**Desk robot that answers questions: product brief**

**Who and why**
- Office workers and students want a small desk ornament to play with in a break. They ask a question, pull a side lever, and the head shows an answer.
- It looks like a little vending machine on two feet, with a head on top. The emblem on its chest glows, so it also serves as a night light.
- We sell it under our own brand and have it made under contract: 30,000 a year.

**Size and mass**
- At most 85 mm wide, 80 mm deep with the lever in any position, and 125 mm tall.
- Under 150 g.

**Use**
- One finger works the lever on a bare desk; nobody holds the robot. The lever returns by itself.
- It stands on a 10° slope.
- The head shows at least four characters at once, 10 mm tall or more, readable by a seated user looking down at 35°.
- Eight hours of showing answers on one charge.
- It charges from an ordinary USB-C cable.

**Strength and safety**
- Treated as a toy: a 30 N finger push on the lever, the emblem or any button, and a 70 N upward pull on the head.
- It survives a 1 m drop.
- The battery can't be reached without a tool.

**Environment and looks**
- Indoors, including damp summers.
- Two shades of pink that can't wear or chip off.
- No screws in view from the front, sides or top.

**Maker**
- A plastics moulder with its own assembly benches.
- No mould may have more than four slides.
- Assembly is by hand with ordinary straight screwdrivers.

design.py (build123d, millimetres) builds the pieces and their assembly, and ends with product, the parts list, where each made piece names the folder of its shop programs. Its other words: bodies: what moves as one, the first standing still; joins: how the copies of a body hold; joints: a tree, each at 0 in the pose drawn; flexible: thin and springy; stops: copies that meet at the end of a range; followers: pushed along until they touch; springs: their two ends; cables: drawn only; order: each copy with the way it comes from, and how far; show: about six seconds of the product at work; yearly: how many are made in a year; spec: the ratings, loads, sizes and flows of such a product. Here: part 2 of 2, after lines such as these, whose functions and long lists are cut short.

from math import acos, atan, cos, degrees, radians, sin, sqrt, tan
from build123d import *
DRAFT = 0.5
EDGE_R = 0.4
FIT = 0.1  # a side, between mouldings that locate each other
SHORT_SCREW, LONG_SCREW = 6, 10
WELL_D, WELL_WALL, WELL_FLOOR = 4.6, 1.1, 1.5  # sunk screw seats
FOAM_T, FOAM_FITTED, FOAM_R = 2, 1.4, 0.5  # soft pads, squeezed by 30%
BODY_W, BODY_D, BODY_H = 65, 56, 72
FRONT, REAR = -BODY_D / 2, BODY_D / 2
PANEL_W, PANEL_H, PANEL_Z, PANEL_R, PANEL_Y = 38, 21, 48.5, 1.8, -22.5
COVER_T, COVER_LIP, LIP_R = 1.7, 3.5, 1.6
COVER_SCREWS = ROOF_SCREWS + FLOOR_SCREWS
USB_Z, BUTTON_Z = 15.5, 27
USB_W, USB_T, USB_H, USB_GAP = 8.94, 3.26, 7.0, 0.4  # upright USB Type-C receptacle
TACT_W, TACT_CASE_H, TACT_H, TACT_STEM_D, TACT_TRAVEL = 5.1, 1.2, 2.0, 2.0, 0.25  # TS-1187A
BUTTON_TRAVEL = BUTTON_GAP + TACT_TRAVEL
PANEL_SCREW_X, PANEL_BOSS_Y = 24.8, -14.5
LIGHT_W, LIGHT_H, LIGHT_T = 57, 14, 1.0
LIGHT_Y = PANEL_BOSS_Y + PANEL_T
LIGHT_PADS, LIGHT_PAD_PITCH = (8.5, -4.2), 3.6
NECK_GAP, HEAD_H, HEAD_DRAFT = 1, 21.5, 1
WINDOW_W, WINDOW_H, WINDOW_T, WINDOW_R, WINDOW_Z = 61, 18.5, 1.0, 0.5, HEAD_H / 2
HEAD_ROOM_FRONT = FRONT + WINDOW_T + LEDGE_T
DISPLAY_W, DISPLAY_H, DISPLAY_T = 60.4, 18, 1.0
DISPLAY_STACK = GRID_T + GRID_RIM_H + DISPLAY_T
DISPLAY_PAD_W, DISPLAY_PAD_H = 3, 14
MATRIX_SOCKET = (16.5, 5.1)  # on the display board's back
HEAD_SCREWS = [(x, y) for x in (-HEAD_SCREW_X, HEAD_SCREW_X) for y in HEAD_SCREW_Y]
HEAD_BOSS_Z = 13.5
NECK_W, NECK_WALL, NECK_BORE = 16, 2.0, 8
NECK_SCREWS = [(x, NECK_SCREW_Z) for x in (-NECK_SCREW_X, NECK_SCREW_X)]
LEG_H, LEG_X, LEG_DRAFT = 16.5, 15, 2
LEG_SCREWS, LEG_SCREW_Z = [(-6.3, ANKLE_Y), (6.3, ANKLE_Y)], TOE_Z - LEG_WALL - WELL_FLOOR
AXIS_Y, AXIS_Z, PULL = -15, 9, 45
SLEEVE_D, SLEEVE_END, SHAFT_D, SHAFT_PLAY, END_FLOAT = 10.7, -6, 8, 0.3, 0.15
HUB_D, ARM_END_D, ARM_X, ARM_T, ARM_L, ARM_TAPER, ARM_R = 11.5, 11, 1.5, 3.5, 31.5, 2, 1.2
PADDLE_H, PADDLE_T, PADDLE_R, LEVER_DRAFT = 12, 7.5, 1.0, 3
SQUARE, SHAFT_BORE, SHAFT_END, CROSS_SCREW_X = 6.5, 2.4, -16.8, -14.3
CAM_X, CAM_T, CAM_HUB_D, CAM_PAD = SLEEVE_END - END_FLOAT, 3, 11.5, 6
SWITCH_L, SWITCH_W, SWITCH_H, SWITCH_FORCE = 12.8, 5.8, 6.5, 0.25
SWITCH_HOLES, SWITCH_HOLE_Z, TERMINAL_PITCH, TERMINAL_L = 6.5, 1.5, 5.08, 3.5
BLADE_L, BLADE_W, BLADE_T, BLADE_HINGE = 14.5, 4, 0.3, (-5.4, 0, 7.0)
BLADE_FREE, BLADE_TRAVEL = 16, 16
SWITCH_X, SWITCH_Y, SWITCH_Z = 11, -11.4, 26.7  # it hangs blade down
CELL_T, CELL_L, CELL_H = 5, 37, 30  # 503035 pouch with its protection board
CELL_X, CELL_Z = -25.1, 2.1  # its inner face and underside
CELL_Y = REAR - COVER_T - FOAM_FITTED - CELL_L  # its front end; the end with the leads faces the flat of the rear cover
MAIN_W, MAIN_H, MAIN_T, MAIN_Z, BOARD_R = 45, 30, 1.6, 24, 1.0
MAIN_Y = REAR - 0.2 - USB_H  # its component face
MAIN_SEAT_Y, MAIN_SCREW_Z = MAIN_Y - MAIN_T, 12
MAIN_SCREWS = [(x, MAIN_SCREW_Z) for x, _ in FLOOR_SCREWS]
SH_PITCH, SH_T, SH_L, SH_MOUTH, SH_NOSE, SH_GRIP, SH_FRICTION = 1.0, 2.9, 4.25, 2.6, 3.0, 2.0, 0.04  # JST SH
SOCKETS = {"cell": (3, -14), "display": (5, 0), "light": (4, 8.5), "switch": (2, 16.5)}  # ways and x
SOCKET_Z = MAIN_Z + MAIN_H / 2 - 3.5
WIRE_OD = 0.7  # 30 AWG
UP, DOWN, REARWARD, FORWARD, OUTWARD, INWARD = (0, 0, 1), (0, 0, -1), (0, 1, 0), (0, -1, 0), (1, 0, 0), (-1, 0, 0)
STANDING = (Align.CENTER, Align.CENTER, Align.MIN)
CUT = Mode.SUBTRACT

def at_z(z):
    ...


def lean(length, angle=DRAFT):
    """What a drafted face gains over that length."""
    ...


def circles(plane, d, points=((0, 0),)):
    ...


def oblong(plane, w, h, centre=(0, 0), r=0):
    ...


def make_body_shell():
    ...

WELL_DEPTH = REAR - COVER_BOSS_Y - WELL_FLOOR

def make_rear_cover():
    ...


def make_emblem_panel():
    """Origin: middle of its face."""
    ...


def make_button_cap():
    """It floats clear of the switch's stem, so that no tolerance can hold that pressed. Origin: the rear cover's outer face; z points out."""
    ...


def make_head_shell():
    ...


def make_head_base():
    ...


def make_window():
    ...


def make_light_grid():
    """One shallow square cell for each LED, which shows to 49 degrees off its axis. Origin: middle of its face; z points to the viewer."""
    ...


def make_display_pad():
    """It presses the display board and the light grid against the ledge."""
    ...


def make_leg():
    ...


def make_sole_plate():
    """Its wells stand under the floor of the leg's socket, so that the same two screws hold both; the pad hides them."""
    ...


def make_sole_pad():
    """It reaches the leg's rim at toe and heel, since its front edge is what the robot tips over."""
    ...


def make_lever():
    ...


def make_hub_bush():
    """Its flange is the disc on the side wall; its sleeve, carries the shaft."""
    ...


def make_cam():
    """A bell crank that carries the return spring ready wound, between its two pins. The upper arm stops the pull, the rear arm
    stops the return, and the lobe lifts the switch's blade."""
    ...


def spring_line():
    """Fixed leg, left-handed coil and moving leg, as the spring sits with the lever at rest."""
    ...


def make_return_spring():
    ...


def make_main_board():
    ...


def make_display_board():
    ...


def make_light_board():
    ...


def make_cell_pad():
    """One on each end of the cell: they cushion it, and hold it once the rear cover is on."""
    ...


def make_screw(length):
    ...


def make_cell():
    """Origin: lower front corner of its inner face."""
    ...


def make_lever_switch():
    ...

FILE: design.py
def make_switch_blade():
    """Origin: its hinge."""
    with BuildPart() as blade:
        Box(BLADE_L, BLADE_W, BLADE_T, align=(Align.MIN, Align.CENTER, Align.CENTER))
        Cylinder(0.32, SWITCH_W - 2 * EDGE_R - FIT, rotation=(90, 0, 0))
    return blade.part


def make_tactile_switch():
    with BuildPart() as case:
        Box(TACT_W, TACT_W, TACT_CASE_H, align=STANDING)
        extrude(circles(at_z(TACT_CASE_H), TACT_STEM_D + FIT), TACT_CASE_H - EDGE_R, DOWN, mode=CUT)
    return case.part


def make_tactile_stem():
    with BuildPart() as stem:
        extrude(circles(at_z(TACT_H), TACT_STEM_D), TACT_H - EDGE_R - TACT_TRAVEL, DOWN)
    return stem.part


def make_usb_socket():
    with BuildPart() as socket:
        with BuildSketch():
            SlotOverall(USB_W, USB_T)
        extrude(amount=USB_H)
        Box(USB_W - 2, 4.3, 1, align=STANDING)
        with BuildSketch(at_z(USB_H)):
            SlotOverall(8.34, 2.56)
        extrude(amount=-6.2, mode=CUT)
        Box(6.69, 0.7, USB_H - 0.5, align=STANDING)
    return socket.part


def plug_nose(ways, tight=0):
    """Section of a JST SH plug, with the two ribs that key it."""
    with BuildSketch() as sketch:
        Rectangle(ways * SH_PITCH + 0.6 + tight, 1.9 + tight)
        with Locations((0, -0.5)):
            Rectangle(ways * SH_PITCH + 1.2, 0.5)
    return sketch.sketch


def make_socket(ways):
    """Origin: middle of its mouth, which faces +z."""
    with BuildPart() as socket:
        extrude(oblong(Plane.XY, ways * SH_PITCH + 2, SH_T), SH_L, DOWN)
        extrude(plug_nose(ways), SH_NOSE, DOWN, mode=CUT)
    return socket.part


def make_plug(ways):
    with BuildPart() as plug:
        extrude(plug_nose(ways, SH_FRICTION), SH_NOSE, DOWN)
        extrude(oblong(Plane.XY, ways * SH_PITCH + 1.6, SH_T - 0.3), SH_GRIP, UP)
    return plug.part


# ---- Places
BODY = Pos(0, 0, LEG_H)
HEAD = BODY * Pos(0, 0, BODY_H + NECK_GAP)
LEVER = BODY * Pos(BODY_W / 2, AXIS_Y, AXIS_Z)
SWITCH = BODY * Pos(SWITCH_X, SWITCH_Y, SWITCH_Z) * Rot(180, 0, 0)
LEGS = [Pos(LEG_X, 0, 0), Pos(-LEG_X, 0, 0)]
FACING_FRONT, FACING_REAR, FACING_DOWN = Rot(90, 0, 0), Rot(90, 0, 0) * Rot(0, 180, 0), Rot(180, 0, 0)
MOUTHS = {name: BODY * Pos(x, MAIN_Y + SH_T / 2, SOCKET_Z + SH_MOUTH) for name, (_, x) in SOCKETS.items()}
GRID = HEAD * Pos(0, HEAD_ROOM_FRONT + lean(WINDOW_Z), WINDOW_Z) * Rot(-DRAFT, 0, 0) * FACING_FRONT  # flat on the drafted back of the ledge
DISPLAY = GRID * Pos(0, 0, -DISPLAY_STACK)
MATRIX_MOUTH = DISPLAY * Pos(*MATRIX_SOCKET, -SH_L) * Rot(0, 180, 0)
CELL = BODY * Pos(CELL_X, CELL_Y, CELL_Z)
TACTILE = BODY * Pos(0, MAIN_Y, BUTTON_Z) * FACING_REAR

if __name__ == "__main__":
    leg, sole_plate, sole_pad, cell_pad, display_pad = make_leg(), make_sole_plate(), make_sole_pad(), make_cell_pad(), make_display_pad()
    short_screw, long_screw, display_plug = make_screw(SHORT_SCREW), make_screw(LONG_SCREW), make_plug(SOCKETS["display"][0])
    assembly = Compound(children=[
        BODY * make_body_shell(),  # Body shell-1
        BODY * Pos(0, REAR, 0) * make_rear_cover(),  # Rear cover-1
        BODY * Pos(0, PANEL_Y, PANEL_Z) * make_emblem_panel(),  # Emblem panel-1
        BODY * Pos(0, LIGHT_Y + LIGHT_T, PANEL_Z) * FACING_FRONT * make_light_board(),  # Light board-1
        HEAD * make_head_shell(),  # Head shell-1
        HEAD * make_head_base(),  # Head base-1
        HEAD * Pos(0, FRONT + WINDOW_T, WINDOW_Z) * FACING_FRONT * make_window(),  # Window-1
        GRID * make_light_grid(),  # Light grid-1
        DISPLAY * make_display_board(),  # Display board-1
        *[DISPLAY * Pos(hand * (DISPLAY_W - DISPLAY_PAD_W) / 2, 0, -FOAM_T) * display_pad for hand in (-1, 1)],  # Display pad
        *[place * leg for place in LEGS],  # Leg
        *[place * sole_plate for place in LEGS],  # Sole plate
        *[place * sole_pad for place in LEGS],  # Sole pad
        LEVER * make_lever(),  # Lever-1
        LEVER * make_hub_bush(),  # Hub bush-1
        LEVER * make_cam(),  # Cam-1
        LEVER * make_return_spring(),  # Return spring-1
        SWITCH * make_lever_switch(),  # Lever switch-1
        SWITCH * Pos(BLADE_HINGE) * Rot(0, -BLADE_FREE, 0) * make_switch_blade(),  # Switch blade-1
        CELL * make_cell(),  # Cell-1
        *[CELL * Pos(-CELL_T / 2, y, CELL_H / 2) * FACING_FRONT * cell_pad for y in (0, CELL_L + FOAM_T)],  # Cell pad
        BODY * Pos(0, MAIN_SEAT_Y, MAIN_Z) * FACING_REAR * make_main_board(),  # Main board-1
        BODY * Pos(0, MAIN_Y, USB_Z) * FACING_REAR * make_usb_socket(),  # USB socket-1
        TACTILE * make_tactile_switch(),  # Tactile switch-1
        TACTILE * make_tactile_stem(),  # Tactile stem-1
        BODY * Pos(0, REAR, BUTTON_Z) * FACING_REAR * make_button_cap(),  # Button cap-1
        MOUTHS["cell"] * make_socket(SOCKETS["cell"][0]),  # Cell socket-1
        MOUTHS["cell"] * make_plug(SOCKETS["cell"][0]),  # Cell plug-1
        MOUTHS["light"] * make_socket(SOCKETS["light"][0]),  # Light socket-1
        MOUTHS["light"] * make_plug(SOCKETS["light"][0]),  # Light plug-1
        MOUTHS["switch"] * make_socket(SOCKETS["switch"][0]),  # Switch socket-1
        MOUTHS["switch"] * make_plug(SOCKETS["switch"][0]),  # Switch plug-1
        MOUTHS["display"] * make_socket(SOCKETS["display"][0]),  # Display socket-1
        MATRIX_MOUTH * make_socket(SOCKETS["display"][0]),  # Matrix socket-1
        *[place * display_plug for place in (MOUTHS["display"], MATRIX_MOUTH)],  # Display plug
        *[HEAD * Pos(x, y, HEAD_BOSS_Z - WELL_FLOOR) * FACING_DOWN * short_screw for x, y in HEAD_SCREWS],  # Head screw
        *[HEAD * Pos(x, NECK_WALL - NECK_W / 2 - lean(-z), z) * FACING_REAR * long_screw for x, z in NECK_SCREWS],  # Neck screw
        *[place * Pos(x, y, LEG_SCREW_Z) * FACING_DOWN * long_screw for place in LEGS for x, y in LEG_SCREWS],  # Leg screw
        *[BODY * Pos(x, MAIN_Y, z) * FACING_REAR * short_screw for x, z in MAIN_SCREWS],  # Board screw
        *[BODY * Pos(x, REAR - WELL_DEPTH, z) * FACING_REAR * short_screw for x, z in COVER_SCREWS],  # Cover screw
        LEVER * Pos(CROSS_SCREW_X, CAM_PAD, 0) * FACING_REAR * long_screw,  # Cam screw-1
        *[BODY * Pos(x, LIGHT_Y + LIGHT_T, PANEL_Z) * FACING_REAR * long_screw for x in (-PANEL_SCREW_X, PANEL_SCREW_X)],  # Panel screw
        *[SWITCH * Pos(x, -SWITCH_W / 2, SWITCH_HOLE_Z) * FACING_FRONT * long_screw for x in (-SWITCH_HOLES / 2, SWITCH_HOLES / 2)],  # Switch screw
    ])


# ---- The product
def point(place, x=0, y=0, z=0):
    return [round(v, 3) for v in (place * Pos(x, y, z)).position]


def copies(name, count):
    return [f"{name}-{k + 1}" for k in range(count)]


def put(names, way=None, travel=0):
    return {"put": [names] if isinstance(names, str) else names} | ({"from": way, "travel": travel} if way else {})


def wire(colour, start, heading, route, socket, offset):
    """One wire: from its terminal along the route, and down into its plug on the main board's top edge."""
    plug = [((SOCKETS[socket][1], MAIN_Y + SH_T / 2, PLUG_TOP), DOWN)]
    through = [(start, heading), *[(point(BODY, x + offset, y, z), way) for (x, y, z), way in route + plug]]
    return {"d": WIRE_OD, "finish": f"{colour} plastic", "through": [["frame", at, way] for at, way in through]}


# Both ends of every lead are fast in the body. The leads are short, stay above the shelf over the cam, and arch into their plugs
PLUG_TOP = SOCKET_Z + SH_MOUTH + SH_GRIP
ARCHES = {name: ((x, MAIN_Y - 4, PLUG_TOP + 7), REARWARD) for name, (_, x) in SOCKETS.items()}
DISPLAY_ROUTE = [((8, -8, 86.5), (-1, 1, -0.6)), ((0, 0, 76), DOWN), ((0, 0, 66), DOWN), ((0, 3, 50), (0, 1, -1)), ARCHES["display"]]
CELL_ROUTE = [((CELL_X - CELL_T / 2, MAIN_Y + SH_T / 2, PLUG_TOP), UP), ((-21, MAIN_Y - 1, PLUG_TOP + 9), OUTWARD)]
LIGHT_ROUTE = [((8.5, 2, 40), REARWARD), ARCHES["light"]]
SWITCH_ROUTE = [((14, -4, 38), REARWARD), ARCHES["switch"]]

PALE_PINK, DEEP_PINK = "#f9d8e3 plastic", "#f5799f plastic"
SHORT, LONG = {"bought": f"TAPPING 2x{SHORT_SCREW}"}, {"bought": f"TAPPING 2x{LONG_SCREW}"}
MICROSWITCH = f"detector switch with hinge lever and sliding contact, normally open, 30 V 0.1 A, {SWITCH_FORCE} N, 4 mm travel"
TACTILE_SWITCH = "tactile switch TS-1187A, 12 V 50 mA, 1.6 N"

product = {
    "name": "Vending machine desk robot",
    "yearly": 30000,
    "pieces": {
        "Body shell": {"folder": "body_shell", "material": "ABS", "finish": PALE_PINK},
        "Rear cover": {"folder": "rear_cover", "material": "ABS", "finish": PALE_PINK},
        "Emblem panel": {"folder": "emblem_panel", "material": "PC", "finish": "#e3b9d8 plastic"},  # translucent, lit from behind
        "Button cap": {"folder": "button_cap", "material": "ABS", "finish": DEEP_PINK},
        "Head shell": {"folder": "head_shell", "material": "ABS", "finish": DEEP_PINK},
        "Head base": {"folder": "head_base", "material": "ABS", "finish": DEEP_PINK},
        "Window": {"folder": "window", "material": "PC", "finish": "#0c0608 clear plastic"},  # smoked
        "Light grid": {"folder": "light_grid", "material": "HIPS", "finish": "black plastic"},  # it doesn't swell in damp air, so its cells keep the pitch of the LEDs
        "Leg": {"folder": "leg", "material": "ABS", "finish": DEEP_PINK},
        "Sole plate": {"folder": "sole_plate", "material": "ABS", "finish": DEEP_PINK},
        "Sole pad": {"folder": "sole_pad", "material": "foam", "finish": "black foam"},  # microsuction foam, its open cells toward the desk
        "Lever": {"folder": "lever", "material": "PC-ABS", "finish": DEEP_PINK},
        "Hub bush": {"folder": "hub_bush", "material": "PC", "finish": DEEP_PINK},
        "Cam": {"folder": "cam", "material": "acetal (POM)", "finish": "white plastic"},
        "Return spring": {"folder": "return_spring", "material": "stainless spring steel 301", "finish": "stainless steel", "flexible": True},
        "Cell pad": {"folder": "cell_pad", "material": "foam", "finish": "black foam"},
        "Display pad": {"folder": "display_pad", "material": "foam", "finish": "black foam"},
        "Main board": {"folder": "main_board", "material": "FR4", "finish": "green plastic"},
        "Display board": {"folder": "display_board", "material": "FR4", "finish": "black plastic"},
        "Light board": {"folder": "light_board", "material": "FR4", "finish": "white plastic"},
        "Cell": {"bought": "lithium polymer cell 503035, 3.7 V 0.5 Ah, with protection board and thermistor", "finish": "aluminium", "grams": 10},
        "Lever switch": {"bought": MICROSWITCH, "finish": "black plastic", "grams": 0.6},
        "Switch blade": {"bought": MICROSWITCH, "finish": "stainless steel", "grams": 0.1},
        "Tactile switch": {"bought": TACTILE_SWITCH, "finish": "stainless steel", "grams": 0.08},
        "Tactile stem": {"bought": TACTILE_SWITCH, "finish": "brass", "grams": 0.02},
        "USB socket": {"bought": "USB Type-C receptacle, upright, 16 contacts, 5 V 3 A", "finish": "stainless steel", "grams": 0.7},
        "Matrix socket": {"bought": "JST SH socket BM05B-SRSS-TB, 5-way, 1 A", "finish": "white plastic", "grams": 0.1},
        **{f"{name.title()} socket": {"bought": f"JST SH socket SM0{ways}B-SRSS-TB, {ways}-way, 1 A", "finish": "white plastic", "grams": 0.1} for name, (ways, _) in SOCKETS.items()},
        **{f"{name.title()} plug": {"bought": f"JST SH plug SHR-0{ways}V-S, {ways}-way, 1 A", "finish": "white plastic", "grams": 0.05} for name, (ways, _) in SOCKETS.items()},
        "Head screw": SHORT, "Board screw": SHORT, "Cover screw": SHORT,
        "Leg screw": LONG, "Neck screw": LONG, "Cam screw": LONG, "Panel screw": LONG, "Switch screw": LONG,
    },
    "bodies": {
        "frame": ["Body shell-1"],
        "lever": ["Lever-1", "Cam-1", "Cam screw-1"],
        "blade": ["Switch blade-1"],
        "button": ["Button cap-1"],
        "stem": ["Tactile stem-1"],
    },
    "joins": [
        ["Light grid-1", "Display board-1", "glue"],  # on its rim, once the pegs have set it
        ["Window-1", "Head shell-1", "glue"],  # by an adhesive frame, which isn't drawn
        ["Hub bush-1", "Body shell-1", "glue"],
        *[[pad, "Cell-1", "glue"] for pad in copies("Cell pad", 2)],
        *[[pad, "Display board-1", "glue"] for pad in copies("Display pad", 2)],
        *[[f"Sole pad-{k}", f"Sole plate-{k}", "glue"] for k in (1, 2)],
        ["USB socket-1", "Main board-1", "solder"],
        ["Tactile switch-1", "Main board-1", "solder"],
        ["Matrix socket-1", "Display board-1", "solder"],
        ["Display plug-2", "Matrix socket-1", "press"],  # all five plugs hold by their friction locks and pull out by hand
        *[[f"{name.title()} socket-1", "Main board-1", "solder"] for name in SOCKETS],
        *[[f"{name.title()} plug-1", f"{name.title()} socket-1", "press"] for name in SOCKETS],
    ],
    "joints": [
        {"name": "lever", "type": "hinge", "on": "frame", "moves": "lever", "at": point(LEVER, SLEEVE_END / 2), "axis": OUTWARD, "range": [0, PULL]},
        {"name": "switch blade", "type": "hinge", "on": "frame", "moves": "blade", "at": point(SWITCH, *BLADE_HINGE), "axis": FORWARD, "range": [0, BLADE_TRAVEL]},
        {"name": "power button", "type": "slide", "on": "frame", "moves": "button", "at": point(BODY, 0, REAR - COVER_T / 2, BUTTON_Z), "axis": FORWARD, "range": [0, BUTTON_TRAVEL]},
        {"name": "switch stem", "type": "slide", "on": "frame", "moves": "stem", "at": point(TACTILE, z=TACT_CASE_H), "axis": FORWARD, "range": [0, TACT_TRAVEL]},
    ],
    "stops": [
        {"joint": "lever", "at": 0, "between": ["Cam-1", "Body shell-1"]},
        {"joint": "lever", "at": PULL, "between": ["Cam-1", "Body shell-1"]},
        {"joint": "power button", "at": 0, "between": ["Button cap-1", "Rear cover-1"]},
        {"joint": "power button", "at": BUTTON_TRAVEL, "between": ["Button cap-1", "Tactile stem-1"]},
        {"joint": "switch stem", "at": TACT_TRAVEL, "between": ["Tactile stem-1", "Tactile switch-1"]},
    ],
    "followers": [
        {"joint": "switch blade", "between": ["Switch blade-1", "Cam-1"], "toward": -1},
        {"joint": "switch stem", "between": ["Tactile stem-1", "Button cap-1"], "toward": -1},
    ],
    "springs": [{"copy": "Return spring-1", "from": ["frame", point(LEVER, *spring_line() @ 0)], "to": ["lever", point(LEVER, *spring_line() @ 1)]}],
    # Rails and what hangs on them:
    #   VBUS, 5 V, 0.65 A at most, from the USB socket: feeds the charger (0.25 A) and, through a diode, VSYS.
    #   CC1 and CC2 of the USB socket: each to ground through its own 5.1 kilohm resistor on the main board.
    #   VBAT, 3.7 V, 0.4 A at most: the charger's output and the protected cell, by the cell lead (plus, minus, thermistor) and a 0.5 A resettable fuse.
    #   VSYS, 4.3 V from VBUS, or else VBAT through a MOSFET that VBUS turns off: controller, display and light. So no load keeps the charge from ending.
    #   Display: matrix driver on the display board, by the five-wire lead (VSYS, CS, WR, DATA, GND) through the neck; with all dots lit 0.2 A, or 0.33 A on a full cell or USB.
    #   Night light: four LEDs on the light board, 0.05 to 0.08 A, by the light lead; a MOSFET on the main board dims their return.
    #   Lever switch: an input of the controller, by the switch lead (common and normally open). Power switch: an input, on the main board.
    "cables": [
        *[wire(colour, point(MATRIX_MOUTH, -k * SH_PITCH, 0, SH_GRIP), REARWARD, DISPLAY_ROUTE, "display", k * SH_PITCH)
          for k, colour in enumerate(("red", "yellow", "green", "blue", "black"), -2)],
        *[wire(colour, point(CELL, k * SH_PITCH - CELL_T / 2, MAIN_Y + SH_T / 2 - CELL_Y, CELL_H), UP, CELL_ROUTE, "cell", k * SH_PITCH)
          for k, colour in enumerate(("red", "black", "white"), -1)],
        *[wire(colour, point(BODY, LIGHT_PADS[0] + k * LIGHT_PAD_PITCH, LIGHT_Y + LIGHT_T, PANEL_Z + LIGHT_PADS[1]), REARWARD, LIGHT_ROUTE, "light", 3 * k * SH_PITCH)
          for k, colour in ((-0.5, "red"), (0.5, "black"))],
        *[wire(colour, point(SWITCH, k * TERMINAL_PITCH, 0, -TERMINAL_L), UP, SWITCH_ROUTE, "switch", k * SH_PITCH)
          for k, colour in ((-0.5, "black"), (0.5, "white"))],
    ],
    "order": [
        {"group": "display", "steps": [
            put("Display board-1"), put("Matrix socket-1", REARWARD, 10), put("Light grid-1", FORWARD, 10),
            put(copies("Display pad", 2), REARWARD, 10), put("Display plug-2", REARWARD, 10)]},
        {"group": "head", "steps": [
            put("Head shell-1"), put("@display", DOWN, 30), put("Head base-1", DOWN, 30), put(copies("Head screw", 4), DOWN, 30), put("Window-1", FORWARD, 10)]},
        {"group": "main board", "steps": [
            put("Main board-1"), put(["USB socket-1", *[f"{name.title()} socket-1" for name in SOCKETS]], REARWARD, 10),
            put(["Tactile switch-1", "Tactile stem-1"], REARWARD, 10)]},
        # On the bench the spring is slipped on the cam's arbor, wound, and parked under the upper pin. As the cam slides into its cradle,
        # the shelf presses the long leg off that pin and takes the preload.
        {"group": "cam", "steps": [put("Cam-1"), put("Return spring-1", OUTWARD, 10)]},
        {"group": "cell", "steps": [put("Cell-1"), put("Cell pad-1", FORWARD, 10), put("Cell pad-2", REARWARD, 10)]},
        {"group": "back", "steps": [put("Rear cover-1"), put("Button cap-1", FORWARD, 25)]},
        put("Body shell-1"),
        put(copies("Leg", 2), DOWN, 15), put(copies("Sole plate", 2), DOWN, 15), put(copies("Leg screw", 4), DOWN, 25), put(copies("Sole pad", 2), DOWN, 10),
        put("Emblem panel-1", REARWARD, 60), put("Light board-1", REARWARD, 60), put(copies("Panel screw", 2), REARWARD, 60),
        put("Hub bush-1", OUTWARD, 15), put("@cam", REARWARD, 60), put("Lever-1", OUTWARD, 25), put("Cam screw-1", REARWARD, 60),
        put(["Lever switch-1", "Switch blade-1"], REARWARD, 50), put(copies("Switch screw", 2), REARWARD, 55),
        put("@head", REARWARD, 65), put(copies("Neck screw", 2), REARWARD, 50),
        put("@main board", REARWARD, 20), put(copies("Board screw", 2), REARWARD, 20), put("@cell", REARWARD, 50),
        # The plugs go in through the open back, in full view, the cell's last; the cover carries no wire
        *[{"put": [f"{name.title()} plug-1"], "path": [[0, 0, 6], [0, 15, 0]]} for name in ("display", "light", "switch", "cell")],
        put("@back", REARWARD, 30), put(copies("Cover screw", 4), REARWARD, 20),
    ],
    "show": [
        {"move": {"power button": BUTTON_TRAVEL}, "seconds": 0.3}, {"move": {"power button": 0}, "seconds": 0.3},
        {"move": {"lever": PULL}, "seconds": 1.2}, {"light": True, "seconds": 0.4}, {"move": {"lever": 0}, "seconds": 0.3}, {"light": True, "seconds": 1.5},
        {"move": {"lever": PULL}, "seconds": 1}, {"move": {"lever": 0}, "seconds": 0.3}, {"light": True, "seconds": 1},
    ],
    "spec": {
        "size": [BODY_W + ARM_X + PADDLE_T, BODY_D, LEG_H + BODY_H + NECK_GAP + HEAD_H],
        "grams": 125,
        "volts": 3.7, "watts": 0.22, "run_hours": 8, "use": "toy", "drop_mm": 1000,  # the mean draw while it shows answers
        "work": [{"drive": "lever", "by": "finger", "out": "switch blade", "travel": 10, "newtons": SWITCH_FORCE * BLADE_L}],  # N mm about the blade's hinge
        "loads": [  # a finger's full force, and the pull of the toy standards on the head
            {"joint": "lever", "newtons": 30},
            {"on": "Emblem panel-1", "newtons": 30, "way": REARWARD},
            {"on": "Button cap-1", "newtons": 30, "way": FORWARD},
            {"on": "Head shell-1", "newtons": 70, "way": UP},
        ],
    },
}
